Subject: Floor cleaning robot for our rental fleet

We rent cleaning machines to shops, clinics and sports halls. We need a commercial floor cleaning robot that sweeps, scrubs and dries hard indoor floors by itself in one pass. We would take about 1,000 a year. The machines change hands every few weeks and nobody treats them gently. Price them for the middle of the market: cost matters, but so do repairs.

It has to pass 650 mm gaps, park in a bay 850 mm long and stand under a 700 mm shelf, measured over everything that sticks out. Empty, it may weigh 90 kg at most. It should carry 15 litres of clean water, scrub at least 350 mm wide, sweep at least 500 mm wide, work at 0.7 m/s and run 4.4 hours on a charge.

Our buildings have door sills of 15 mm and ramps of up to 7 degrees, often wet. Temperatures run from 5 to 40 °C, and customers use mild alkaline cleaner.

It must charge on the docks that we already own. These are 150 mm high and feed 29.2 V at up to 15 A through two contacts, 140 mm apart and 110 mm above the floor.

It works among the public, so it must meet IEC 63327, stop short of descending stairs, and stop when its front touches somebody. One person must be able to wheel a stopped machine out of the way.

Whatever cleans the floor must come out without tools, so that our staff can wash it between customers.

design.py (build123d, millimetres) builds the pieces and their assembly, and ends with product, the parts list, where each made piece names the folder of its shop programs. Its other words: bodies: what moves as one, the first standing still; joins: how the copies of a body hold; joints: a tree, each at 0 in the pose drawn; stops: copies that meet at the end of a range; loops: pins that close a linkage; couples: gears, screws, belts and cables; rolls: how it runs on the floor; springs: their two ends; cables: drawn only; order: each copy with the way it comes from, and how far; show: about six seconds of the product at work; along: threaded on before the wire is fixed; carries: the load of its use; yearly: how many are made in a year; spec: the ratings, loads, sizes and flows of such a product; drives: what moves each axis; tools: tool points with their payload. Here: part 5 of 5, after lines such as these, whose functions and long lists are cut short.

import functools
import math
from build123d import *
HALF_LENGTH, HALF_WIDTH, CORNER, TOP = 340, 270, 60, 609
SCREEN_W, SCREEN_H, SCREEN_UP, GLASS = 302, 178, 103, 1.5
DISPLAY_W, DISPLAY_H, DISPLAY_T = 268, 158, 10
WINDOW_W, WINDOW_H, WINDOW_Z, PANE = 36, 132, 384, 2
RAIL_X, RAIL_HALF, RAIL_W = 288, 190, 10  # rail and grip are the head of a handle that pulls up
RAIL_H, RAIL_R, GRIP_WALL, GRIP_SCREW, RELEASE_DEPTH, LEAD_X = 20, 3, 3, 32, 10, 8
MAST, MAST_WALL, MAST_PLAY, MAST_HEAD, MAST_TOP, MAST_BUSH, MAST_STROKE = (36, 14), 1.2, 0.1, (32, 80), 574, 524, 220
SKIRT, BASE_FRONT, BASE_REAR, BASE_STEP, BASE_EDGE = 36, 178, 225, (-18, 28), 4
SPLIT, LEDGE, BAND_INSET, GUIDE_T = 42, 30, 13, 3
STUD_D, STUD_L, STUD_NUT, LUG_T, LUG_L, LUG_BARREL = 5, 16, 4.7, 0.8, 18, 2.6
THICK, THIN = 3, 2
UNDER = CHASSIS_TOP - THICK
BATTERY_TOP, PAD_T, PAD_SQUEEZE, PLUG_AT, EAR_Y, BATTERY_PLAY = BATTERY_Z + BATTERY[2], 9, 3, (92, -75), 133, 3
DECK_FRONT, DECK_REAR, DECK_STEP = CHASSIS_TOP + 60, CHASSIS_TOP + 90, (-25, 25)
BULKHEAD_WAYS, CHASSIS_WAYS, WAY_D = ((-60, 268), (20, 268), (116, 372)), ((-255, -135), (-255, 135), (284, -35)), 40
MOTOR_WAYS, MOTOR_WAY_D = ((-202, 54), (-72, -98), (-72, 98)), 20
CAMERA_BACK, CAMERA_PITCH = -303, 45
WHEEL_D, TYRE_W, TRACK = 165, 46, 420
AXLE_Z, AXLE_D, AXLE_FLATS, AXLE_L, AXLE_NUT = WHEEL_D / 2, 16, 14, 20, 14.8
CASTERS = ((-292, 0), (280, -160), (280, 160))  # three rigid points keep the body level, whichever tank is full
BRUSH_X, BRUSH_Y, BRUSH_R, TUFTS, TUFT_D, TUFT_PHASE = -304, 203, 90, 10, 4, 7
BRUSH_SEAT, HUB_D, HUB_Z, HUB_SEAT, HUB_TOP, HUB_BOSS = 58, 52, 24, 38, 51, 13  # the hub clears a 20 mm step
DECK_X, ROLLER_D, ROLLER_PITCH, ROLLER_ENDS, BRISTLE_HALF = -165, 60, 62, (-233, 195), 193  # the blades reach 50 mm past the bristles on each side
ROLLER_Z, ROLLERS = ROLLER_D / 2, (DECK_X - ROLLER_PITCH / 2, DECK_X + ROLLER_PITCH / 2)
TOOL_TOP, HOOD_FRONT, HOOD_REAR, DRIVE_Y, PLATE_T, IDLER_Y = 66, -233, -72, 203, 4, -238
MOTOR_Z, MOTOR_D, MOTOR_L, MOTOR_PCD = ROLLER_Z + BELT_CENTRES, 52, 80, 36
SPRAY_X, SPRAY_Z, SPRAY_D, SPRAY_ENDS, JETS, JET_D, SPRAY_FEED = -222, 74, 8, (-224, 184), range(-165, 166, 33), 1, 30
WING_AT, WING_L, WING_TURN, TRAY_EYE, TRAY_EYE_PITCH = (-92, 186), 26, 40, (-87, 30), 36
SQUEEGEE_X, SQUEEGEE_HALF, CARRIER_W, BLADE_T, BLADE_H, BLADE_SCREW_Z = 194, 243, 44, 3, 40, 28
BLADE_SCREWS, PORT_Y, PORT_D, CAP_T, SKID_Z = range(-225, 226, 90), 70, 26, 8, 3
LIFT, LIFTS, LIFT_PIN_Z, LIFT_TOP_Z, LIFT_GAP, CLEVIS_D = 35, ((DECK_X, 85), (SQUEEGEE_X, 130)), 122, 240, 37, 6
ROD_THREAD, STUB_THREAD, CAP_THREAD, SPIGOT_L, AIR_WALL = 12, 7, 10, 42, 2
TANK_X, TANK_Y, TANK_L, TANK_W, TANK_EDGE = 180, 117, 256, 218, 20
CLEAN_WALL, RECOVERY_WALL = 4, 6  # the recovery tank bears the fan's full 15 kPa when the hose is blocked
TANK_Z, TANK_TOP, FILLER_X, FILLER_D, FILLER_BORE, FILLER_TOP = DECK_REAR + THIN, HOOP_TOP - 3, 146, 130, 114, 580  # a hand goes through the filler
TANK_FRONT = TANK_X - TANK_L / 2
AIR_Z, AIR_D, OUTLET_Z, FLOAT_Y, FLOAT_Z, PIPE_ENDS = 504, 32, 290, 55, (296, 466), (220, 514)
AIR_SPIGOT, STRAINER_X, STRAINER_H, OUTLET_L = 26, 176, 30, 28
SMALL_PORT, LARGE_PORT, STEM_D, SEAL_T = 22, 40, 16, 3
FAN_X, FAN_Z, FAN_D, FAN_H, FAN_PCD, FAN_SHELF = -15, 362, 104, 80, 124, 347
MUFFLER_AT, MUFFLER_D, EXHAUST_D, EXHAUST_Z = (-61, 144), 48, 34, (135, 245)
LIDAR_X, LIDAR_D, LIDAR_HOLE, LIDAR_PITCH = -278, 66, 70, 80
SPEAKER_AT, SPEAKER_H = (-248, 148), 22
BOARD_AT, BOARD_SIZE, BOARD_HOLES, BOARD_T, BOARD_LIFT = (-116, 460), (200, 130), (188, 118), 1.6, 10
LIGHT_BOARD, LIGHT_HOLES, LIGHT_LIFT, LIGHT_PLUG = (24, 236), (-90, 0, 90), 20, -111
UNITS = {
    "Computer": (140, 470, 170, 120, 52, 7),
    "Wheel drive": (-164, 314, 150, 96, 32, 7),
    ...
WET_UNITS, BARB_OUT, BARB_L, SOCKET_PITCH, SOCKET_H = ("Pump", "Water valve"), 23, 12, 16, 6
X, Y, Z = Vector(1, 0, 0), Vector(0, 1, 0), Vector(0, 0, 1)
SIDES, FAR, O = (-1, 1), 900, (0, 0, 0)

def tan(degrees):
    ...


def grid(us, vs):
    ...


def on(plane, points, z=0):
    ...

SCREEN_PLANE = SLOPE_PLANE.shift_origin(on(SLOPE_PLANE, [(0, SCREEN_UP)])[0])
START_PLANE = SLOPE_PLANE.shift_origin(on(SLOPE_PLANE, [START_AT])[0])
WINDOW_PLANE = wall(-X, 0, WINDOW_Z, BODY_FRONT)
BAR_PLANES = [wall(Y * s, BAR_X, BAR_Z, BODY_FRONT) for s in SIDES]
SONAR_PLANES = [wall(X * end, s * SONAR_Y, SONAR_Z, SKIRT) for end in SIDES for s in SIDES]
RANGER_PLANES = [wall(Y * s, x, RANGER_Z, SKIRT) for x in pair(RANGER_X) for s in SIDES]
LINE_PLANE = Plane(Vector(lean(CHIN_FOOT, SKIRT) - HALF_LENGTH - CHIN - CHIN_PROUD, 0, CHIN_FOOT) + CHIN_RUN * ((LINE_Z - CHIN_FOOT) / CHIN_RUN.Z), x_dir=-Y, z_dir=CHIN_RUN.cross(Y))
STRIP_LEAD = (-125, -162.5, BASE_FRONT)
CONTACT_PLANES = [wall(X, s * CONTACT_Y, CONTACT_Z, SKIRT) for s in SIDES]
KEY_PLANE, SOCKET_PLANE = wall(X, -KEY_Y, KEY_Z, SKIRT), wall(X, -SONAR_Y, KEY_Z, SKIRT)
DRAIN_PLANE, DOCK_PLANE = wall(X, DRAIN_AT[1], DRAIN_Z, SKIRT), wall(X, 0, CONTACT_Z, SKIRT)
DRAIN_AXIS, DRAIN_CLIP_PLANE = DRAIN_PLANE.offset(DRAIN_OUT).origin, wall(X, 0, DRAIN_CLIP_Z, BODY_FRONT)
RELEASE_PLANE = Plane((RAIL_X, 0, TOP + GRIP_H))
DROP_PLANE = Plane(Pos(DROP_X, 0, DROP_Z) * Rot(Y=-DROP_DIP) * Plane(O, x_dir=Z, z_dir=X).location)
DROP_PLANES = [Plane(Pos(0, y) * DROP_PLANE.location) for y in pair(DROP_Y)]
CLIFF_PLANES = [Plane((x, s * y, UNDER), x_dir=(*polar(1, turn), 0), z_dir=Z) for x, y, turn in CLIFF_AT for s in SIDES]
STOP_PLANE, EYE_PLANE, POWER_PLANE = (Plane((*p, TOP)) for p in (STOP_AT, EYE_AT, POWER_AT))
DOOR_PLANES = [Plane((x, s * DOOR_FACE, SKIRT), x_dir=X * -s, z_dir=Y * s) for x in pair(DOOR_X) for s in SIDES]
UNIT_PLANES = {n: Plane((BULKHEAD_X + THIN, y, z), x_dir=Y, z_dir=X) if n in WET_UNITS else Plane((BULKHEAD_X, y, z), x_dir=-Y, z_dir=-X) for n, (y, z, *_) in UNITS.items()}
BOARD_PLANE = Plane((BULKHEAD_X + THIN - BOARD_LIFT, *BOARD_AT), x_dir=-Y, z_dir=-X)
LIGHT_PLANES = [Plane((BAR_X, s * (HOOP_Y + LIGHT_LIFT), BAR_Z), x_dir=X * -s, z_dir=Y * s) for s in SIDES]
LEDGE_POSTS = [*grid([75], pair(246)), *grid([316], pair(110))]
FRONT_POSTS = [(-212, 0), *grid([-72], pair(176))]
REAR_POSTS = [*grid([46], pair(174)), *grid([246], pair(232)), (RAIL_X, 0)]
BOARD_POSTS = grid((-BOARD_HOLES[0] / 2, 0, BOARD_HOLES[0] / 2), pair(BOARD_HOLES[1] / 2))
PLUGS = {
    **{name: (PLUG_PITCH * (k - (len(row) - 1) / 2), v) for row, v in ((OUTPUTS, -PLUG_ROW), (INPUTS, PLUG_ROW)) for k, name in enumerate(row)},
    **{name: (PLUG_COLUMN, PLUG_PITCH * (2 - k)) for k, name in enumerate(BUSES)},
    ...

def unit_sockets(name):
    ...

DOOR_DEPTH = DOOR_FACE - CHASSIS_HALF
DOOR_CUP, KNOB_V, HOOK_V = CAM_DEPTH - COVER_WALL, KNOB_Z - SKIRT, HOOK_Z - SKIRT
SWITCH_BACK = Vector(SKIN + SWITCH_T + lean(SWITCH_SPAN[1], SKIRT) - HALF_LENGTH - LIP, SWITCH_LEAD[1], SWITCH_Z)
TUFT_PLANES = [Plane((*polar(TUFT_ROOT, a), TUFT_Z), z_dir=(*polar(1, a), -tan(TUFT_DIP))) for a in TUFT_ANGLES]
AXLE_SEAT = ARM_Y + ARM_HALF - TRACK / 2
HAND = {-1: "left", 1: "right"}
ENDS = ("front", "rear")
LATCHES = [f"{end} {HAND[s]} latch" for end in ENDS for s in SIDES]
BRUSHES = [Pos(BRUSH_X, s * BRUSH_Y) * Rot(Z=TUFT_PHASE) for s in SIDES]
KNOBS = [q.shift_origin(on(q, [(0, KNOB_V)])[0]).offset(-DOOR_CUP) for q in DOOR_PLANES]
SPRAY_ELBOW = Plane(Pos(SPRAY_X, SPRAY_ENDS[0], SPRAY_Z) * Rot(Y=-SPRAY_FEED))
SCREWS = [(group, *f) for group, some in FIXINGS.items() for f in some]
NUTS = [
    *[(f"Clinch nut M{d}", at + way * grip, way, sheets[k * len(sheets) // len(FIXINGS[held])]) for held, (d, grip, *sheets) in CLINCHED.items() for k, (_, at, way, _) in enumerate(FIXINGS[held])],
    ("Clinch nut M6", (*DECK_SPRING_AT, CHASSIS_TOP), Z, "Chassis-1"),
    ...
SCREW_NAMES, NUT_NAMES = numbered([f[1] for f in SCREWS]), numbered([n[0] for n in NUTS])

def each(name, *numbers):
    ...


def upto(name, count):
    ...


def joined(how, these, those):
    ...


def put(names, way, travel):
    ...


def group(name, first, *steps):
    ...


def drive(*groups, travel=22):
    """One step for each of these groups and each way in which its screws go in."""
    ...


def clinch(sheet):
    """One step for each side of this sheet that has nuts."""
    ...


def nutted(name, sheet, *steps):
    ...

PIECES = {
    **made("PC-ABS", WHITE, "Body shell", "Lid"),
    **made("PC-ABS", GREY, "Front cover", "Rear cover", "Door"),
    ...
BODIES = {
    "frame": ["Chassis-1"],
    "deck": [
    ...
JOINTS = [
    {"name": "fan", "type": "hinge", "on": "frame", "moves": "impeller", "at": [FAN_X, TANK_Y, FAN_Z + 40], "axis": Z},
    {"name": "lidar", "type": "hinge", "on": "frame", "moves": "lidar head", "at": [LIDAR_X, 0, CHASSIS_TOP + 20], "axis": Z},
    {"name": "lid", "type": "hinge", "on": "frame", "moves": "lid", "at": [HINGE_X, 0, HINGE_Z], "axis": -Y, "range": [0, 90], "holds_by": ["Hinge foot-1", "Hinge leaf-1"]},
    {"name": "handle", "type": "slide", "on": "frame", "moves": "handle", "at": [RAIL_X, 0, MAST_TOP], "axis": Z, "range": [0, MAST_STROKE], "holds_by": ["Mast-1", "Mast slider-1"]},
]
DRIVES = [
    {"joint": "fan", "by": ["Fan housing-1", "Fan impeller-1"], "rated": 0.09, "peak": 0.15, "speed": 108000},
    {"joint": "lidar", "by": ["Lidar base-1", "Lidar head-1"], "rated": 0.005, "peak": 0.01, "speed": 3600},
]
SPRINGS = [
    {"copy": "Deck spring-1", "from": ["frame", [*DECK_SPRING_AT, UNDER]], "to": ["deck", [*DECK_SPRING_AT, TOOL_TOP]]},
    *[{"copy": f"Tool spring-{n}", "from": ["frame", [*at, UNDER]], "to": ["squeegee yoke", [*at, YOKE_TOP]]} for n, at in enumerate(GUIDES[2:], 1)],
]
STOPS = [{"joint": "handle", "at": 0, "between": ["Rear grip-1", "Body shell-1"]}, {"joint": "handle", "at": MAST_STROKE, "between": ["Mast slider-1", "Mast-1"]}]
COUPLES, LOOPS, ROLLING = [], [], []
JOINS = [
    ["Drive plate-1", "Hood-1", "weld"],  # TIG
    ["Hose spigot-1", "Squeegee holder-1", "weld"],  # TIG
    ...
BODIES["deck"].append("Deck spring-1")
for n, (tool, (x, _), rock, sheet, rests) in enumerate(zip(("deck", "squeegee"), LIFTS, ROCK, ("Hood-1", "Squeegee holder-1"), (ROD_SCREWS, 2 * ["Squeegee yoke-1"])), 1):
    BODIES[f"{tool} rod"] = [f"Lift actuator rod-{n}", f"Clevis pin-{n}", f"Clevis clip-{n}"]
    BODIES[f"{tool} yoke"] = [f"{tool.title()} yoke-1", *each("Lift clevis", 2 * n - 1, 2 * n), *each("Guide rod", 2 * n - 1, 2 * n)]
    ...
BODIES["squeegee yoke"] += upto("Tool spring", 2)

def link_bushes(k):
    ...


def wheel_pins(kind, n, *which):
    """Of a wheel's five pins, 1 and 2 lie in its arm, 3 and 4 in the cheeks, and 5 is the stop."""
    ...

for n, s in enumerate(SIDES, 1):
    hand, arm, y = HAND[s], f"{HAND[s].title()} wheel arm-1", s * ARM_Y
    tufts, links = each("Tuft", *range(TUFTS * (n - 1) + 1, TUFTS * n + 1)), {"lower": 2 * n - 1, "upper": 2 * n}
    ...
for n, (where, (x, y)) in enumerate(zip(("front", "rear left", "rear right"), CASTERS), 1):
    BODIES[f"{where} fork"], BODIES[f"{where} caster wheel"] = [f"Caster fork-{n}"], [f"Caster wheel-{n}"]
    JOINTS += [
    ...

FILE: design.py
for n, (end, x, s) in enumerate(zip(ENDS, ROLLERS, SIDES), 1):
    drive_side, idler = (3 * n - 2, 3 * n - 1), 3 * n
    BODIES[f"{end} roller"] = [f"Roller-{n}", f"Drive dog-{n}", f"Large pulley-{n}", *each("Bearing inner ring", *drive_side), f"Bearing outer ring-{idler}"]
    BODIES[f"{end} roller rotor"] = [f"Roller motor rotor-{n}", f"Small pulley-{n}"]
    JOINS += [
        *joined("press", [*each("Bearing outer ring", *drive_side), f"Shaft seal-{n}"], f"Bearing housing-{n}"),
        *joined("press", each("Bearing inner ring", *drive_side), f"Drive dog-{n}"),
        [f"Bearing outer ring-{idler}", f"Roller-{n}", "press"],
    ]
    JOINTS += [
        {"name": f"{end} roller", "type": "hinge", "on": "deck", "moves": f"{end} roller", "at": [x, DRIVE_Y, ROLLER_Z], "axis": Y * s},
        {"name": f"{end} roller rotor", "type": "hinge", "on": "deck", "moves": f"{end} roller rotor", "at": [x, DRIVE_Y, MOTOR_Z], "axis": Y * s},
    ]
    COUPLES.append({"follows": f"{end} roller rotor", "drive": f"{end} roller", "between": [f"Small pulley-{n}", f"Large pulley-{n}"], "belt": f"Belt-{n}"})
    DRIVES.append({"joint": f"{end} roller", "by": [f"Roller motor-{n}", f"Roller motor rotor-{n}"], "rated": 0.72, "peak": 1.7, "speed": 5680})  # 0.24 Nm at 3000 rpm through 38 : 12

for n, (latch, q) in enumerate(zip(LATCHES, KNOBS), 1):
    BODIES[latch] = [f"Door knob-{n}", f"Door cam-{n}"]
    JOINTS.append({"name": latch, "type": "hinge", "on": "frame", "moves": latch, "at": q.origin, "axis": -q.z_dir, "range": [0, 90], "holds_by": [f"Knob ring-{n}", f"Door knob-{n}"]})
    STOPS += [{"joint": latch, "at": at, "between": [f"Door cam-{n}", f"Door-{n}"]} for at in (0, 90)]

for name, (*_, body) in zip(SCREW_NAMES, SCREWS):
    BODIES[body].append(name)
for name, (*_, sheet) in zip(NUT_NAMES, NUTS):
    next((held for held in BODIES.values() if sheet in held), BODIES["frame"]).append(name)


def wheel_steps(n, s):
    """A wheel with its arm, links and cheeks is built on the bench; its spring goes in from above once the cheeks are fast."""
    two = (2 * n - 1, 2 * n)
    pinned = lambda *which: [put(wheel_pins("Pivot pin", n, *which), Y * s, 62), put(wheel_pins("Pivot clip", n, *which), -Z, 25)]
    return [
        *[nutted(f"cheek {k}", f"Arm cheek-{k}") for k in two],
        *[group(f"link {k}", f"Wheel link-{k}", put(link_bushes(k)[:2], -Y, 10), put(link_bushes(k)[2:], Y, 10)) for k in two],
        nutted(f"bridge {n}", f"Spring bridge-{n}", put(f"Buffer-{n + 2}", -Z, 50)),
        nutted(
            f"{HAND[s]} wheel set", f"{HAND[s].title()} wheel arm-1",
            put(f"Buffer-{n}", Z, 10),
            *[put(f"@link {k}", X, 40) for k in two], *pinned(1, 2),
            *[put(f"@cheek {k}", Y * way, 60) for k, way in zip(two, SIDES)], *pinned(3, 4, 5),
            put([f"Hub motor stator-{n}", f"Hub motor rotor-{n}", f"Tyre-{n}"], Y * s, 30),
            {"put": [f"Axle nut-{n}"], "path": [[0, -s * (AXLE_L - 2), 0], [0, 0, -50]]},
        ),
        put(f"@{HAND[s]} wheel set", -Z, 180),
    ]


def brush_steps(n, s):
    """A side brush is built on its bracket."""
    first = TUFTS * (n - 1) + 1
    return [
        group(f"brush {n}", f"Brush hub-{n}", *[put(f"Tuft-{first + k}", (BRUSHES[0] * q.location).z_axis.direction, 20) for k, q in enumerate(TUFT_PLANES)]),
        group(
            f"brush unit {n}", f"Brush bracket-{n}",
            put([f"Brush motor-{n}", f"Brush motor shaft-{n}"], Z, 145), *drive(f"{HAND[s]} brush motor"),
            put(f"@brush {n}", -Z, 20), put(f"Hub washer-{n}", -Z, 20), *drive(f"{HAND[s]} brush hub"),
        ),
        put(f"@brush unit {n}", -Z, 170),
    ]


def bearing_steps(n):
    ring_pair = lambda k: [f"Bearing inner ring-{k}", f"Bearing outer ring-{k}"]
    return [
        group(f"bearing unit {n}", f"Bearing housing-{n}", put(ring_pair(3 * n - 1), -Y, 25), put(ring_pair(3 * n - 2), -Y, 20), put(f"Shaft seal-{n}", -Y, 10)),
        group(f"roller {n}", f"Roller-{n}", put(ring_pair(3 * n), -Y, 15)),
    ]


def hung(kind, count):
    """The copies get their nuts and go under the chassis."""
    return [step for n in range(1, count + 1) for step in (nutted(f"{kind.lower()} {n}", f"{kind}-{n}"), put(f"@{kind.lower()} {n}", -Z, 160))]


def door_steps(n, plane):
    """The door is hooked in and swung shut."""
    out, hook = plane.z_dir, on(plane, [(0, HOOK_V)], -DOOR_DEPTH)[0]
    return [
        {"put": [f"Door-{n}"], "turn": {"at": hook, "axis": plane.x_dir, "angle": 12}, "path": [Z * 7, out * 30]},
        put(f"Door cam-{n}", -Z, 140), put(f"Knob ring-{n}", out, 20), put(f"Door knob-{n}", out, 20), *drive(f"door knob {n}"),
    ]


def yoke_steps(n, tool):
    """A yoke is raised under the chassis with its actuator on it."""
    actuator = [put([f"Lift actuator-{n}", f"Lift actuator rod-{n}"], Z, 25), put(f"Clevis pin-{n}", -Y, 50), put(f"Clevis clip-{n}", Z, 20)]
    return [group(f"{tool} yoke", f"{tool.title()} yoke-1", put(each("Lift clevis", 2 * n - 1, 2 * n), Z, 20), *drive(f"{tool} clevis", travel=40), *actuator), put(f"@{tool} yoke", -Z, 260)]


def hang(n, name, *way_out):
    return [put(f"@{name}", -Z, 160), {"put": [f"Rock pin-{n}"], "path": [X * 62, *way_out]}, put(f"Clevis clip-{n + 2}", Z, 20)]


ORDER = [
    {"put": ["Chassis-1"]},
    *clinch("Chassis-1"),
    *[put(f"Skirt standoff-{n}", Y * -s, 12) for n, s in enumerate(SIDES, 1)],
    put([*upto("Short post", len(FRONT_POSTS) + len(LEDGE_POSTS)), *upto("Long post", len(REAR_POSTS))], Z, 20), *drive("posts"),
    put(["Lidar base-1", "Lidar head-1"], -Z, 70), *drive("lidar"),
    *hung("Caster bracket", len(CASTERS)),
    put([*upto("Cliff sensor", len(CLIFF_PLANES)), "Buffer-6", "Grommet-7"], -Z, 160),
    *drive("caster brackets", "cliff sensors"),
    *[put([f"Caster plate-{n}", f"Caster fork-{n}", f"Caster wheel-{n}"], -Z, 80) for n in (1, 2, 3)],
    *drive("casters"),
    *[step for n, s in enumerate(SIDES, 1) for step in wheel_steps(n, s)],
    *drive("arm cheeks"),
    put(["Left wheel spring-1", "Right wheel spring-1"], Z, 70), put("@bridge 1", Z, 60), put("@bridge 2", Z, 60), *drive("spring bridges"),
    *hung("Battery wall", 2), *drive("battery walls"),
    put([*upto("Guide bush", 4), *upto("Small grommet", 3), *each("Grommet", 4, 5, 6), *upto("Slot grommet", 2)], Z, 75),
    *drive("guide bushes"),
    put([*upto("Tool spring", 2), "Deck spring-1"], -Z, 130),
    *yoke_steps(1, "deck"), *yoke_steps(2, "squeegee"),
    put(upto("Guide rod", 4), Z, 130),
    *drive("deck rods", "squeegee rods"),
    put(upto("Lift cheek", 4), Z, 95),
    *drive("lift cheeks", "actuators"),
    *bearing_steps(1), *bearing_steps(2),
    nutted(
        "deck", "Hood-1",
        put("Drive plate-1", Y, 20), put("Rock bracket-1", Z, 20), put(upto("Hood wing", 2), -Z, 40), put("Buffer-5", Z, 20),
        put("Tray sensor-1", Z, 20), *drive("tray sensor"),
        *[{"put": [f"@bearing unit {n}"], "path": [[0, -20, 0], [0, 0, -60]]} for n in (1, 2)], *drive("bearing housings"),
        {"put": upto("Drive dog", 2), "path": [[0, -45, 0], [0, 0, -50]]},
        *[{"put": [f"Roller motor-{n}", f"Roller motor rotor-{n}"], "path": [[0, -30, 0], [0, 0, 60]]} for n in (1, 2)], *drive("roller motors"),
        put(upto("Small pulley", 2), Y, 25), put(upto("Large pulley", 2), Y, 25), *drive("small pulleys", "large pulleys"),
        {"put": upto("Belt", 2), "in_place": "wound"},
        put(upto("Guard spacer", 2), Y, 40), put("Belt guard-1", Y, 40), *drive("belt guard"), put("Side flap-2", Y, 10),
        put(upto("Tube clip", 2), Z, 20), put("Spray bar-1", -Y, 420), *drive("tube clips"), put("Tube elbow-1", -Y, 50), {"put": ["Tube cap-1"], "path": [[0, 12, 0], [-40, 0, 0]]},
    ),
    *hang(1, "deck", -Y * 170, -X * 40, -Y * 130),
    group("holder", "Squeegee holder-1", put(["Hose spigot-1", "Rock bracket-2"], Z, 20), put(upto("Knob spacer", 2), -Z, 25), put("Port gasket-1", -Z, 25)),
    *hang(2, "holder"),
    put("@roller 1", -Y, 480), put("@roller 2", -Y, 480),
    group("idler", "Idler plate-1", put(upto("Idler stub", 2), Y, 20), *drive("idler stubs"), put("Side flap-1", -Y, 10)),
    put("@idler", -Y, 70), *drive("idler plate"),
    group(
        "cassette", "Squeegee carrier-1", put("Port tube-1", Z, 50),
        put("Front blade-1", -X, 10), put("Rear blade-1", X, 10), put("Blade strip-1", -X, 10), put("Blade strip-2", X, 10), *drive("blades"),
        put("Squeegee cap-1", -Y, 10), put("Squeegee cap-2", Y, 10), *drive("squeegee caps"),
    ),
    put("@cassette", -Z, 70), *[{"put": [f"Hand knob-{n}"], "path": [[0, 0, 22], [0, 100 * s, 0]]} for n, s in enumerate(SIDES, 1)],
    *[step for n, s in enumerate(SIDES, 1) for step in brush_steps(n, s)], *drive("brush brackets"),
    nutted("strap", "Battery strap-1", put("Battery pad-1", -Z, 70), put("Battery plug-1", Z, 20), *drive("battery plug")),
    put("@strap", Z, 100), *drive("battery strap"),
    group("front cover", "Front cover-1", put("Front LED strip-1", Z, 50), *[put(name, -X, 90) for name in ("Bumper foam-1", "Bumper switch-1", "Bumper-1")]),
    put("@front cover", Z, 230), *drive("front cover", "skirt"), put("Front light guide-1", Z, 80),
    put(upto("Ultrasonic sensor", 2), SONAR_PLANES[0].z_dir, 25), put("Line sensor-1", LINE_PLANE.z_dir, 25),
    *[put(f"Range sensor-{n}", q.z_dir, 25) for n, q in enumerate(RANGER_PLANES[:2], 1)],
    put("Muffler-1", Z, 80),
    nutted("upper deck", "Upper deck-1", put(each("Slot grommet", 3, 4, 5, 6), Z, 12), put("Grommet-8", -Z, 12)),
    put("@upper deck", Z, 60), *drive("upper deck"), put("Speaker-1", Z, 40), *drive("speaker"),
    *[group(f"drop sensor {n}", f"Drop bracket-{n}", put(f"Drop sensor-{n}", -DROP_PLANE.z_dir, 20), *drive(f"drop sensor {n}")) for n in (1, 2)],
    put("@drop sensor 1", Z, 40), put("@drop sensor 2", Z, 40), *drive("drop brackets"),
    nutted("bulkhead", "Bulkhead-1", put(upto("Board standoff", len(BOARD_POSTS)), X, 15), put(upto("Grommet", len(BULKHEAD_WAYS)), -X, 10)),
    put("@bulkhead", Z, 40), *drive("bulkhead"),
    put([f"{name}-1" for name in UNITS if name not in WET_UNITS], -X, 60), put([f"{name}-1" for name in WET_UNITS], X, 60), *drive("units"),
    put("Controller board-1", -X, 60), *drive("controller"),
    put("Exhaust hose-1", Z, 20),
    nutted("fan bracket", "Fan bracket-1", put(upto("Fan mount", 3), Z, 20)),
    {"put": ["@fan bracket"], "path": [[8, 0, 0], [0, 0, 62], [140, 0, 0]]}, *drive("fan bracket"),
    {"put": ["Fan housing-1", "Fan impeller-1"], "path": [[0, 0, 22], [140, 0, 0]]}, *drive("fan"),
    group("camera", "Camera bracket-1", put("Depth camera-1", -X, 20), *drive("depth camera")),
    put("@camera", Z, 210), *drive("camera bracket"),
    group("clean tank", "Clean tank-1", put(each("Small port seal", 1, 2), -X, 12), put(["Outlet fitting-1", "Float switch-1"], -X, 60), put(each("Well nut", 1, 2), -Y, 25)),
    group("standpipe", "Standpipe-1", put("Pipe plug-1", Z, 10), put("Pipe collar-1", -Z, 40)),
    group(
        "recovery tank", "Recovery tank-1",
        put(["Small port seal-3", "Large port seal-1"], -X, 12), put(each("Large port seal", 2, 3), -Z, 12),
        put(["Air fitting-1", "Float switch-2"], -X, 60), put("Air elbow-1", -X, 25), put("@standpipe", -Z, 280), put(each("Well nut", 3, 4), Y, 25),
    ),
    put("@clean tank", Z, 330), put("@recovery tank", Z, 340),
    nutted(
        "hoop", "Tank hoop-1",
        *[put(each("Light standoff", *range(3 * n - 2, 3 * n + 1)), Y * -s, 25) for n, s in enumerate(SIDES, 1)],
        *[put(f"Light board-{n}", Y * s, 20) for n, s in enumerate(SIDES, 1)], *drive("light boards"),
    ),
    put("@hoop", Z, 340), *drive("hoop", "tanks"),
    put(["Mast-1", "Mast slider-1"], X, 90), *drive("mast foot", "mast lug"),
    {"put": ["Drain fitting-1"], "path": [[0, 0, -13], [120, 0, 0]]},  # it and the suction hose are fitted while the back is open
    group("band", "Rear light band-1", put("Rear LED strip-1", Z, 25)),
    *[group(f"contact {n}", f"Charging contact-{n}", put(f"Terminal stud-{n}", KEY_PLANE.z_dir, 20), put(f"Terminal nut-{n}", -KEY_PLANE.z_dir, 20)) for n in (1, 2)],
    group(
        "rear cover", "Rear cover-1",
        *[put(names, KEY_PLANE.z_dir, 35) for names in ("@contact 1", "@contact 2", ["Key switch-1", "Charge socket-1"])], *drive("contacts"),
        put([*each("Ultrasonic sensor", 3, 4), "Dock receiver-1"], KEY_PLANE.z_dir, 25),
        *[put(f"Range sensor-{n}", q.z_dir, 25) for n, q in enumerate(RANGER_PLANES[2:], 3)],
        put([*upto("Contact nut", 4), *each("Panel nut", 5, 6)], -KEY_PLANE.z_dir, 40),
        *[put(names, -KEY_PLANE.z_dir, 40) for names in (upto("Cable lug", 2), upto("Terminal washer", 2), each("Terminal nut", 3, 4))],
        put("@band", Z, 30),
    ),
    put("@rear cover", X, 320), put(upto("Ledge washer", len(LEDGE_POSTS)), Z, 30), *drive("rear cover"),
    group(
        "shell", "Body shell-1",
        put("Screen-1", SCREEN_PLANE.z_dir, 30), put("Front window-1", WINDOW_PLANE.z_dir, 10), *[put(f"Light bar-{n}", q.z_dir, 10) for n, q in enumerate(BAR_PLANES, 1)],
        put(["Stop button body-1", "Stop button head-1"], Z, 50), put(["Top camera-1", "Top camera lens-1"], Z, 50), put("Power button-1", Z, 50),
        put(["Start button body-1", "Start button head-1"], START_PLANE.z_dir, 50),
        put(upto("Panel nut", 3), -Z, 50), put("Panel nut-4", -START_PLANE.z_dir, 50),
        put("Hose clip-1", DRAIN_CLIP_PLANE.z_dir, 10), *drive("hose clip", travel=50), put("Clip nut-1", -DRAIN_CLIP_PLANE.z_dir, 20), put("Blanking plug-1", Z, 15),
    ),
    put("@shell", Z, 400), *drive("shell"),
    put("Rear rail-1", Z, 30), put("Rear grip-1", Z, 20), *drive("rear grip", travel=45), put("Release button-1", Z, 20),
    group("drain", "Drain hose-1", put("Hose clamp-1", Y, 20), put("Drain elbow-1", Y, 40), put("Drain plug-1", Z, 25)),
    put("Drain gasket-1", DRAIN_PLANE.z_dir, 30), put("@drain", DRAIN_PLANE.z_dir, 50),
    put(upto("Neck seal", 2), Z, 50),
    put("Strainer-1", Z, 340), {"put": ["Snorkel-1"], "path": [[32, 0, 0], [0, 0, 130]]}, put("Air filter-1", Z, 70),  # through the fillers, as for cleaning
    *[group(f"cap {n}", cap, put(f"Cap seal-{n}", -Z, 15)) for n, cap in enumerate(("Vented cap-1", "Filler cap-1"), 1)], put("@cap 1", Z, 50), put("@cap 2", Z, 50),
    *[put([f"Hinge foot-{n}", f"Hinge leaf-{n}"], Z, 60) for n in (1, 2)], *drive("hinge feet"),
    put("Lid-1", Z, 60), *drive("hinge leaves"),
    nutted("tray", "Debris tray-1", *[put(f"Tray end-{n}", Y * s, 10) for n, s in enumerate(SIDES, 1)], *drive("debris tray")),
    put("@tray", -Y, 510),  # through the door's opening, as for emptying
    *[step for n, q in enumerate(DOOR_PLANES, 1) for step in door_steps(n, q)],
    put("Battery-1", -Z, 240), put("Battery floor-1", -Z, 50), *drive("battery floor"),  # with the robot on a lift; it is changed the same way
]

# ---------------------------------------------------------------- cables and hoses
# Every cable is sheathed and holds all cores of its unit; single cores serve the battery and the contactor (10 mm2), the wheel drive (6 mm2) and the charging contacts (2.5 mm2).
# The leads of the screen, the buttons and the top camera hang in a loop, so that the shell can be raised to unplug them.
# Supply rails
#   24 V (23 to 29.2), 60 A: battery, switched on by the key switch at its protection board, through its plug to the fuse block.
#   29.2 V, 15 A: socket and contacts each to a charge port of the battery, whose diode keeps them dead off the charger.
#   24 V drives, 60 A: fuse block, contactor, then on fuses of 40, 20 and 15 A the wheel drive (2 x 6.5 A, 2 x 19 A peak), roller drive (2 x 3.5 A, 2 x 8 A peak) and suction motor (8.5 A).
#   24 V brakes, 2 A: from the controller's motor rail, behind the contactor, through a fuse and the stop button's third contact to the wheel drive.
#   24 V release, 2 A: the release pack in the battery's case, ahead of the key switch, through the release button alone, to the wheel drive's release input.
#   24 V controller, 7.5 A: fuse block to the board; its motor rail (4.8 A with the brakes) runs through the contactor's second pole.
#   12 V, 6 A: converter to the computer, which feeds the screen, and with 5 V the lidar and both cameras; the power button works its enable through the controller.
#   5 V, 3 A and 3.3 V, 1 A: made on the controller, for its chips and the small sensors.
# Stop circuit: the stop button's first contact feeds the contactor's coil, so it cuts every motor but the lidar's; its second tells the controller; its third cuts the brakes' supply,
# so the springs close them whatever the wheel drive does. Before each start the controller reads the contactor's mirror contact and the motor rail: a welded pole bars the start.
# While the release button in the handle is held, the brakes open and the stopped robot can be pushed, with the key off or the main battery flat too; the release pack lasts 20 minutes.
# Work speed is held to 0.7 m/s, from which the motors stop it in 240 mm with both tanks full; the drop sensors look 410 mm ahead of the caster.
# Near anything that the sensors see, backward, up ramps and on to sills it is 0.2 m/s, and down ramps 0.1 m/s. The spring brakes hold 2 x 10 Nm, 1.5 times the pull of an 8 degree ramp with both tanks full.
# The squeegee is straight, so the water is shut off a metre ahead of each turn, and the lanes overlap.
# Drivers and inputs
#   hub motors, their encoders and brakes: wheel drive, through the hollow axles, with a loop ahead of each arm
#   roller motors and their Hall sensors: roller drive, with a loop over the deck
#   brush motors and pump: bridges of the controller, limited to 1.8 A, whose shunts it reads
#   water valve, lights, start lamp, contactor coil: low-side switches of the controller
#   lift actuators: bridges of the controller, limited to 2 A; their limit switches open the motor's circuit
#   suction motor: its own driver, with a speed signal from the controller
#   buttons, floats, mirror contact, dock receiver, ultrasonic, line, tray, drop and cliff sensors: inputs of the controller; range sensors: its multiplexer; bumper: an analogue input that sees a broken lead
#   lidar, cameras, screen, speaker: computer; CAN joins the controller to the computer, both drives and the battery
BEND = 3.2  # radius of a bend, in diameters
RED, SHEATH, WATER, HOSE = "#c0281e plastic", "black rubber", "#3d7fe0 plastic", "#3a3c40 plastic"


def plug(name):
    return on(BOARD_PLANE, [PLUGS[name]], BOARD_T)[0]


def socket(name, k=0):
    return on(UNIT_PLANES[name], [unit_sockets(name)[k]], UNITS[name][4] + SOCKET_H)[0]


def barb(name, side):
    return on(UNIT_PLANES[name], [(side * (UNITS[name][2] / 2 + BARB_L), 0)], BARB_OUT)[0]


def behind(plane, depth, u=0):
    return on(plane, [(u, 0)], -depth)[0]


def terminal(side, y):
    """On the front (-1) or the back (1) of the battery's plug."""
    return Vector(PLUG_AT[0] + 20 * side, y, BATTERY_TOP + 21)


def lug(plane):
    return on(plane, [(0, -LUG_L)], -STUD_NUT - LUG_BARREL)[0]


def way(*stations):
    """The corners of a run. A station is a point, or words such as "x-120 z300" that each move one coordinate."""
    corners = []
    for station in stations:
        for step in station.split() if isinstance(station, str) else [station]:
            corners.append(Vector([float(step[1:]) if axis == step[0] else c for axis, c in zip("xyz", corners[-1])] if isinstance(step, str) else step))
    return corners


def rounded(body, corners, d):
    """Points and directions along a run whose corners are bent."""
    legs = [b - a for a, b in zip(corners, corners[1:])]
    ways, room = [v.normalized() for v in legs], [v.length / (2 if 0 < k < len(legs) - 1 else 1) for k, v in enumerate(legs)]
    points = [(corners[0], ways[0])]
    for k, (corner, a, b) in enumerate(zip(corners[1:], ways, ways[1:])):
        half = a.get_angle(b) / 2
        reach = min(BEND * d * tan(half), room[k], room[k + 1])
        points += [(corner - a * reach, a), (corner + (b - a).normalized() * reach * tan(half / 2), (a + b).normalized()), (corner + b * reach, b)]
    points.append((corners[-1], ways[-1]))
    return [[body, [round(c, 2) for c in p], [round(c, 4) for c in t]] for k, (p, t) in enumerate(points) if not k or (p - points[k - 1][0]).length > 0.5]


def cable(d, finish, *stations, loop_from=None):
    """A run that is tied to the frame; loop_from is the body and the run at its moving end, from which it hangs free."""
    return {"d": d, "finish": finish, "through": [*(rounded(*loop_from, d) if loop_from else []), *rounded("frame", way(*stations), d)]}


def axle_lead(s):
    return f"{HAND[s]} arm", way((0, s * (TRACK / 2 + AXLE_SEAT - AXLE_L), AXLE_Z), f"y{s * 132} x-28")


def roller_lead(x):
    return "deck", way((x, DRIVE_Y - MOTOR_L, MOTOR_Z), "y112")


def tray_lead():
    return "deck", way((TRAY_EYE[0], TRAY_EYE[1] - 12, TOOL_TOP + 9), "y0")


def release_lead(side):
    return "handle", way(behind(RELEASE_PLANE, RELEASE_DEPTH, side * LEAD_X), f"z{MAST_TOP}")


def spray_lead():
    return "deck", way(*on(SPRAY_ELBOW, grid((22, 44), [-6])), "x-160")


CABLES = [
    cable(8, WATER, (-112, -92, UNDER), "z204 x-60 z404 y-4 z457", barb("Water valve", 1), loop_from=spray_lead()),  # valve to spray bar
    cable(8, WATER, (TANK_FRONT - SEAL_T - 21, -TANK_Y, OUTLET_Z), "x-60 y-228 z457", barb("Pump", -1)),  # tank to pump
    cable(8, SHEATH, (*MOTOR_WAYS[2], UNDER), "z200 x-124 z276 x-176 y-116", socket("Wheel drive", 0), loop_from=axle_lead(1)),  # right hub motor
    cable(8, SHEATH, (*MOTOR_WAYS[1], UNDER), "z208 y-156 x-124 y-104 z328 y-212 x-176 z276", socket("Wheel drive", 6), loop_from=axle_lead(-1)),  # left hub motor
    cable(8, SHEATH, behind(SOCKET_PLANE, 26), "x244 y-56 x176 z236", terminal(1, -56)),  # charging socket
    cable(8, SHEATH, socket("Contactor", 4), "x-168 y176 z276", socket("Roller drive", 3)),  # roller drive supply
    cable(7, SHEATH, socket("Contactor", 6), "x-168 z280 y24 x-15 z380", (FAN_X, TANK_Y - FAN_D / 2, FAN_Z + 18)),  # suction motor supply
    cable(6, RED, terminal(-1, -92), "x36 y-128 z184 x-144 y-84 z264 y-12 z312", socket("Main fuse", 1)),  # battery plus
    cable(6, SHEATH, terminal(-1, -76), "x28 y-128 z192 x-64 y-48 z264 x-144 z312 y4", socket("Main fuse", 0)),  # battery minus
    cable(6, RED, socket("Main fuse", 3), "x-160 z368 y28 z315 y-48", socket("Contactor", 0)),  # fuse block to contactor, plus
    cable(6, SHEATH, socket("Main fuse", 2), "x-200 y-48 z264 x-160 z331", socket("Contactor", 2)),  # fuse block to contactor, minus
    cable(5, RED, socket("Contactor", 1), "x-156 y-148 z276", socket("Wheel drive", 2)),  # wheel drive supply, plus
    cable(5, SHEATH, socket("Contactor", 3), "x-156 y-164 z276", socket("Wheel drive", 3)),  # wheel drive supply, minus
    cable(5, SHEATH, (*MOTOR_WAYS[0], UNDER), "z180 x-144 z232 y224 z276", socket("Roller drive", 0), loop_from=roller_lead(ROLLERS[0])),  # front roller motor
    cable(5, SHEATH, (-124, 56, UNDER), "z276 y108 x-164 y208", socket("Roller drive", 1), loop_from=roller_lead(ROLLERS[1])),  # rear roller motor
    cable(5, SHEATH, socket("Main fuse", 6), "x-140 z412 y-34", plug("Supply")),  # controller supply
    cable(4, RED, lug(CONTACT_PLANES[0]), "z76 y-44 x292 z236 y-92", terminal(1, -92)),  # charging contact, plus
    cable(4, SHEATH, lug(CONTACT_PLANES[1]), "z72 y-40 x284 z236 y-80", terminal(1, -80)),  # charging contact, minus
    cable(4, SHEATH, behind(KEY_PLANE, 30), "x276 y-40 z236 y-68", terminal(1, -68)),  # key switch
    cable(4, SHEATH, socket("Contactor", 7), "x-152 y-92 z412 y-44", plug("Motor rail")),  # motor rail
    cable(4, SHEATH, socket("Contactor", 5), "x-156 y-84 x-135 z412 y-56", plug("Contactor")),  # contactor coil and mirror contact
    cable(4, SHEATH, plug("Brakes"), "x-112 y-180 x-140 z276", socket("Wheel drive", 4)),  # brake supply
    cable(2.5, RED, (RAIL_X + LEAD_X, 0, 280), "z261 x-48 y-53 z212", (16, -53, 230), terminal(-1, -53), loop_from=release_lead(1)),  # release pack to release button

    cable(2.5, RED, (RAIL_X - LEAD_X, 0, 280), "z266 x-72 y-68 x-116 z248 y-196 x-132 z276", socket("Wheel drive", 5), loop_from=release_lead(-1)),  # release button to brakes
    cable(4, SHEATH, socket("Main fuse", 4), "x-136 y36 z312", socket("Converter", 1)),  # converter supply
    cable(3, SHEATH, plug("Converter"), "x-148 z356 y52 z328", socket("Converter", 2)),  # converter's enable
    cable(4, SHEATH, socket("Converter", 0), "x-160 y124 z420", socket("Computer", 4)),  # computer supply
    cable(5, SHEATH, behind(SCREEN_PLANE, GLASS + DISPLAY_T + 10, -40), behind(SCREEN_PLANE, 42, -40), "z268 y156 z420", socket("Computer", 2)),  # screen
    cable(4, SHEATH, (CAMERA_BACK - 13, 0, WINDOW_Z - 45), "z320 y188 z420", socket("Computer", 0)),  # depth camera
    cable(4, SHEATH, behind(EYE_PLANE, 30, -6), "z548 x-204 z300 y140 z420", socket("Computer", 3)),  # top camera
    cable(4, SHEATH, (LIDAR_X + 26, 0, UNDER - 3), "z140 y140 z172 x-132 y112 z284 x-160 y172 z420", socket("Computer", 1)),  # lidar
    cable(3, SHEATH, (*SPEAKER_AT, DECK_FRONT + THIN + SPEAKER_H), "z308 y92 x-192 z420", socket("Computer", 6)),  # speaker
    cable(3, SHEATH, plug("Computer"), "x-160 y108 z420", socket("Computer", 5)),  # CAN, computer
    cable(3, SHEATH, plug("Roller drive"), "x-136 y52 z404 y192 z276", socket("Roller drive", 2)),  # CAN, roller drive
    cable(3, SHEATH, plug("Wheel drive"), "x-152 z308 y-132 z276", socket("Wheel drive", 1)),  # CAN, wheel drive
    cable(3, SHEATH, plug("Battery"), "x-124 y-48 z404 y-84 z216 x-32 y-128 x20 z236 y-60", terminal(-1, -60)),  # CAN, battery
    cable(3, SHEATH, plug("Fan"), "x-132 z376 y104 x-68 z396 y52 x-15", (FAN_X, TANK_Y - FAN_D / 2, FAN_Z + 34)),  # suction motor's speed
    cable(3, SHEATH, plug("Front strip"), "x-125 z336 y-96 z192 y-120 z168 y-162", STRIP_LEAD),  # front strip
    cable(3, SHEATH, plug("Pump"), "x-160 y-72 z276 x-8 z412 y-160", socket("Pump")),  # pump
    cable(3, SHEATH, plug("Water valve"), "x-120 z392 x-92 y-84 z280 y-60 x-20 z445", socket("Water valve")),  # water valve
    cable(4, SHEATH, plug("Deck lift"), "x-132 z196 x-92 y0", (DECK_X + 43, 0, LIFT_TOP_Z - 44)),  # deck lift
    cable(4, SHEATH, plug("Squeegee lift"), "x-124 z168 y-128 x168 y-28 x256 y0 z196", (SQUEEGEE_X + 43, 0, LIFT_TOP_Z - 44)),  # squeegee lift
    cable(4, SHEATH, plug("Left brush"), "x-132 y-88 z168 y-148 x-260 z128 y-203", (BRUSH_X + 17.5, -BRUSH_Y, BRUSH_SEAT + 70)),  # left brush
    cable(4, SHEATH, plug("Right brush"), "x-132 z168 y-52 x-240 y132 x-268 z128 y203", (BRUSH_X + 17.5, BRUSH_Y, BRUSH_SEAT + 70)),  # right brush
    cable(3, SHEATH, plug("Left bar"), "x-164 y-72 z272 x48 y-251 x164", on(LIGHT_PLANES[0], [(0, LIGHT_PLUG)], BOARD_T + 1.6)[0]),  # left light bar
    cable(3, SHEATH, plug("Right bar"), "x-148 z312 y-68 z276 x48 y251 x164", on(LIGHT_PLANES[1], [(0, LIGHT_PLUG)], BOARD_T + 1.6)[0]),  # right light bar
    cable(3, SHEATH, plug("Rear strip"), "x-120 z364 x-140 y-104 z216 x-160 y-132 x24 z240 x60", (60, BAND_INSET + GUIDE_T + 2 - HALF_WIDTH, BASE_REAR + 15)),  # rear strip
    cable(5, SHEATH, behind(STOP_PLANE, 44), "z545 x-200 z308 y4 z508 x-124 y-30", plug("Stop")),  # stop button
    cable(3, SHEATH, behind(POWER_PLANE, 36), "z548 x-200 z336 y-56 z508", plug("Power")),  # power button
    cable(4, SHEATH, behind(START_PLANE, 36), behind(START_PLANE, 50), "z284 x-176 y-44 z508", plug("Start")),  # start button and its lamp
    cable(3, SHEATH, plug("Low"), "x-168 z276 y-55 x-24 z296", (TANK_FRONT - SEAL_T - 5, -FLOAT_Y, FLOAT_Z[0])),  # clean tank's float
    cable(3, SHEATH, plug("Full"), "x-132 z476 y52 z380 y104 x-72 z466 y55", (TANK_FRONT - SEAL_T - 5, FLOAT_Y, FLOAT_Z[1])),  # recovery tank's float
    cable(3, SHEATH, plug("Bumper"), "x-132 z268 y-112 z172 x-256 y-132 z136 y84 x-328 z70 x-358 z50", SWITCH_BACK),  # bumper switch
    cable(3, SHEATH, plug("Line"), "x-156 z336 y-108 x-136 z172 x-260 y-128 z70 x-316 y-36", behind(LINE_PLANE, 12, 36)),  # line sensor
    cable(3, SHEATH, plug("Sonar 1"), "x-156 y-144 z340 y-100 x-136 z172 x-268 y-141 z107", behind(SONAR_PLANES[0], 16)),  # front left ultrasonic sensor
    cable(3, SHEATH, plug("Sonar 2"), "x-124 z476 y52 z404 y112 z172 y164 x-260 y141 z107", behind(SONAR_PLANES[1], 16)),  # front right ultrasonic sensor
    cable(3, SHEATH, plug("Sonar 3"), "x-128 y-120 z416 y-84 z176 x-96 y-128 x168 y-28 x272 z152 x324 y-141 x304 z107", behind(SONAR_PLANES[2], 16)),  # rear left ultrasonic sensor
    cable(3, SHEATH, plug("Sonar 4"), "x-144 z268 y-72 x-64 z200 y-144 x152 y-24 x276 z148 x324 y141 x304 z107", behind(SONAR_PLANES[3], 16)),  # rear right ultrasonic sensor
    cable(3, SHEATH, plug("Ranger 1"), "x-160 y-140 z336 y-100 x-140 z212 x-164 y-124 z168 x-252 z99 x-276", behind(RANGER_PLANES[0], 16)),  # front left range sensor
    cable(3, SHEATH, plug("Ranger 2"), "x-140 z380 y-4 z320 y48 z168 x-224 y136 x-244 z99 x-276", behind(RANGER_PLANES[1], 16)),  # front right range sensor
    cable(3, SHEATH, plug("Ranger 3"), "x-120 z420 y-84 z264 y-56 x-60 z204 y-144 x152 y-48 x284 z152 x244 y-243 z99 x276", behind(RANGER_PLANES[2], 16)),  # rear left range sensor
    cable(3, SHEATH, plug("Ranger 4"), "x-160 z416 y-68 z272 x-60 z208 y-144 x152 y-24 x280 z152 y60 x240 y243 z99 x276", behind(RANGER_PLANES[3], 16)),  # rear right range sensor
    cable(3, SHEATH, plug("Cliff 1"), "x-152 z344 y-96 x-132 z208 x-156 y-128 z172 x-248 z148 y-100", behind(CLIFF_PLANES[0], 11, 8)),  # left nose cliff sensor
    cable(3, SHEATH, plug("Cliff 2"), "x-124 z468 y12 z272 y48 z148 x-252 y100", behind(CLIFF_PLANES[1], 11, 8)),  # right nose cliff sensor
    cable(3, SHEATH, plug("Drop 1"), "x-184 y-230 z271", behind(DROP_PLANES[0], 11, 38), behind(DROP_PLANES[0], 11, 8)),  # left drop sensor
    cable(3, SHEATH, plug("Drop 2"), "x-212 z271 y230", behind(DROP_PLANES[1], 11, 38), behind(DROP_PLANES[1], 11, 8)),  # right drop sensor
    cable(3, SHEATH, plug("Cliff 3"), "x-164 y-64 z272 x-56 z212 y-144 x156 y-48 x288 z148 x244 y-210 x292", behind(CLIFF_PLANES[2], 11, 8)),  # rear left cliff sensor
    cable(3, SHEATH, plug("Cliff 4"), "x-164 y-60 z276 x-56 z200 y-140 x36 z168 y-160 x272 y-40 z148 x244 y210 x292", behind(CLIFF_PLANES[3], 11, -8)),  # rear right cliff sensor
    cable(3, SHEATH, plug("Dock"), "x-152 z256 y-72 x-132 z208 x-112 y-100 x-64 y-148 x156 y-32 x284 z110 y0", behind(DOCK_PLANE, 16)),  # dock receiver
    cable(3, SHEATH, (-106, -48, UNDER), "z216 x-136 y-92 z496 y-192", plug("Tray"), loop_from=tray_lead()),  # tray sensor
    cable(8, WATER, barb("Pump", 1), barb("Water valve", -1)),  # pump to valve
    cable(8, WATER, (TANK_FRONT - SEAL_T + OUTLET_L, -TANK_Y, OUTLET_Z), f"x104 z470 x{STRAINER_X}", (STRAINER_X, -TANK_Y, TANK_Z + CLEAN_WALL + STRAINER_H)),  # strainer to the tank's outlet
    {"d": AIR_D + 4, "finish": HOSE, "through": [["squeegee", [SQUEEGEE_X, PORT_Y, TOOL_TOP + SPIGOT_L], Z], ["frame", [SQUEEGEE_X, PORT_Y, PIPE_ENDS[0]], Z]]},  # concertina suction hose
]


def cleaning(turns):
    return {"left brush": turns, "right brush": turns, "front roller": 2 * turns, "rear roller": 2 * turns, "fan": 4 * turns, "lidar": 2 * turns}


product = {
    "name": "S100 commercial floor cleaning robot",
    "yearly": 1000,
    "pieces": PIECES,
    "bodies": BODIES,
    "joins": JOINS,
    "joints": JOINTS,
    "stops": STOPS,
    "loops": LOOPS,
    "couples": COUPLES,
    "springs": SPRINGS,
    "drives": DRIVES,
    "rolls": {"along": [-1, 0, 0], "wheels": ROLLING},
    "tools": [{"on": "Clean tank-1", "at": [TANK_X, -TANK_Y, (TANK_Z + TANK_TOP) / 2], "payload_kg": 15}],
    "carries": [{"on": ["Clean tank-1"], "newtons": 150}, {"on": ["Recovery tank-1"], "newtons": 110}],
    "cables": CABLES,
    "order": ORDER,
    "show": [
        {"move": {"lid": 80, "handle": MAST_STROKE, "deck lift": LIFT, "squeegee lift": LIFT}, "seconds": 1},
        {"move": {"lid": 0, "handle": 0, "deck lift": 0, "squeegee lift": 0}, "seconds": 1},
        {"light": True, "seconds": 0.3},
        {"move": {"roll": 450, **cleaning(1080)}, "seconds": 3, "steady": True},
        {"move": {"deck lift": LIFT, "squeegee lift": LIFT}, "seconds": 0.7},
        {"move": {"roll": 0}, "seconds": 1},
    ],
    "spec": {
        "size": [766, 587, 631], "grams": 70000, "volts": 24, "watts": 290, "run_hours": 4.4,  # scrubbing, with the fan at part speed
        "loads": [{"in": "Recovery tank-1", "bar": 0.15}],
        "flows": [
            {"of": "air", "bar": 0.15, "in": [SQUEEGEE_X, PORT_Y, PIPE_ENDS[0] + 4], "out": [*MUFFLER_AT, EXHAUST_Z[0] + 4], "bore": 20},
            {"of": "water", "bar": 1, "in": on(SPRAY_ELBOW, [(20, -6)])[0], "out": [SPRAY_X, JETS[-1], SPRAY_Z - 3.5], "bore": 0.8},
        ],
    },
}
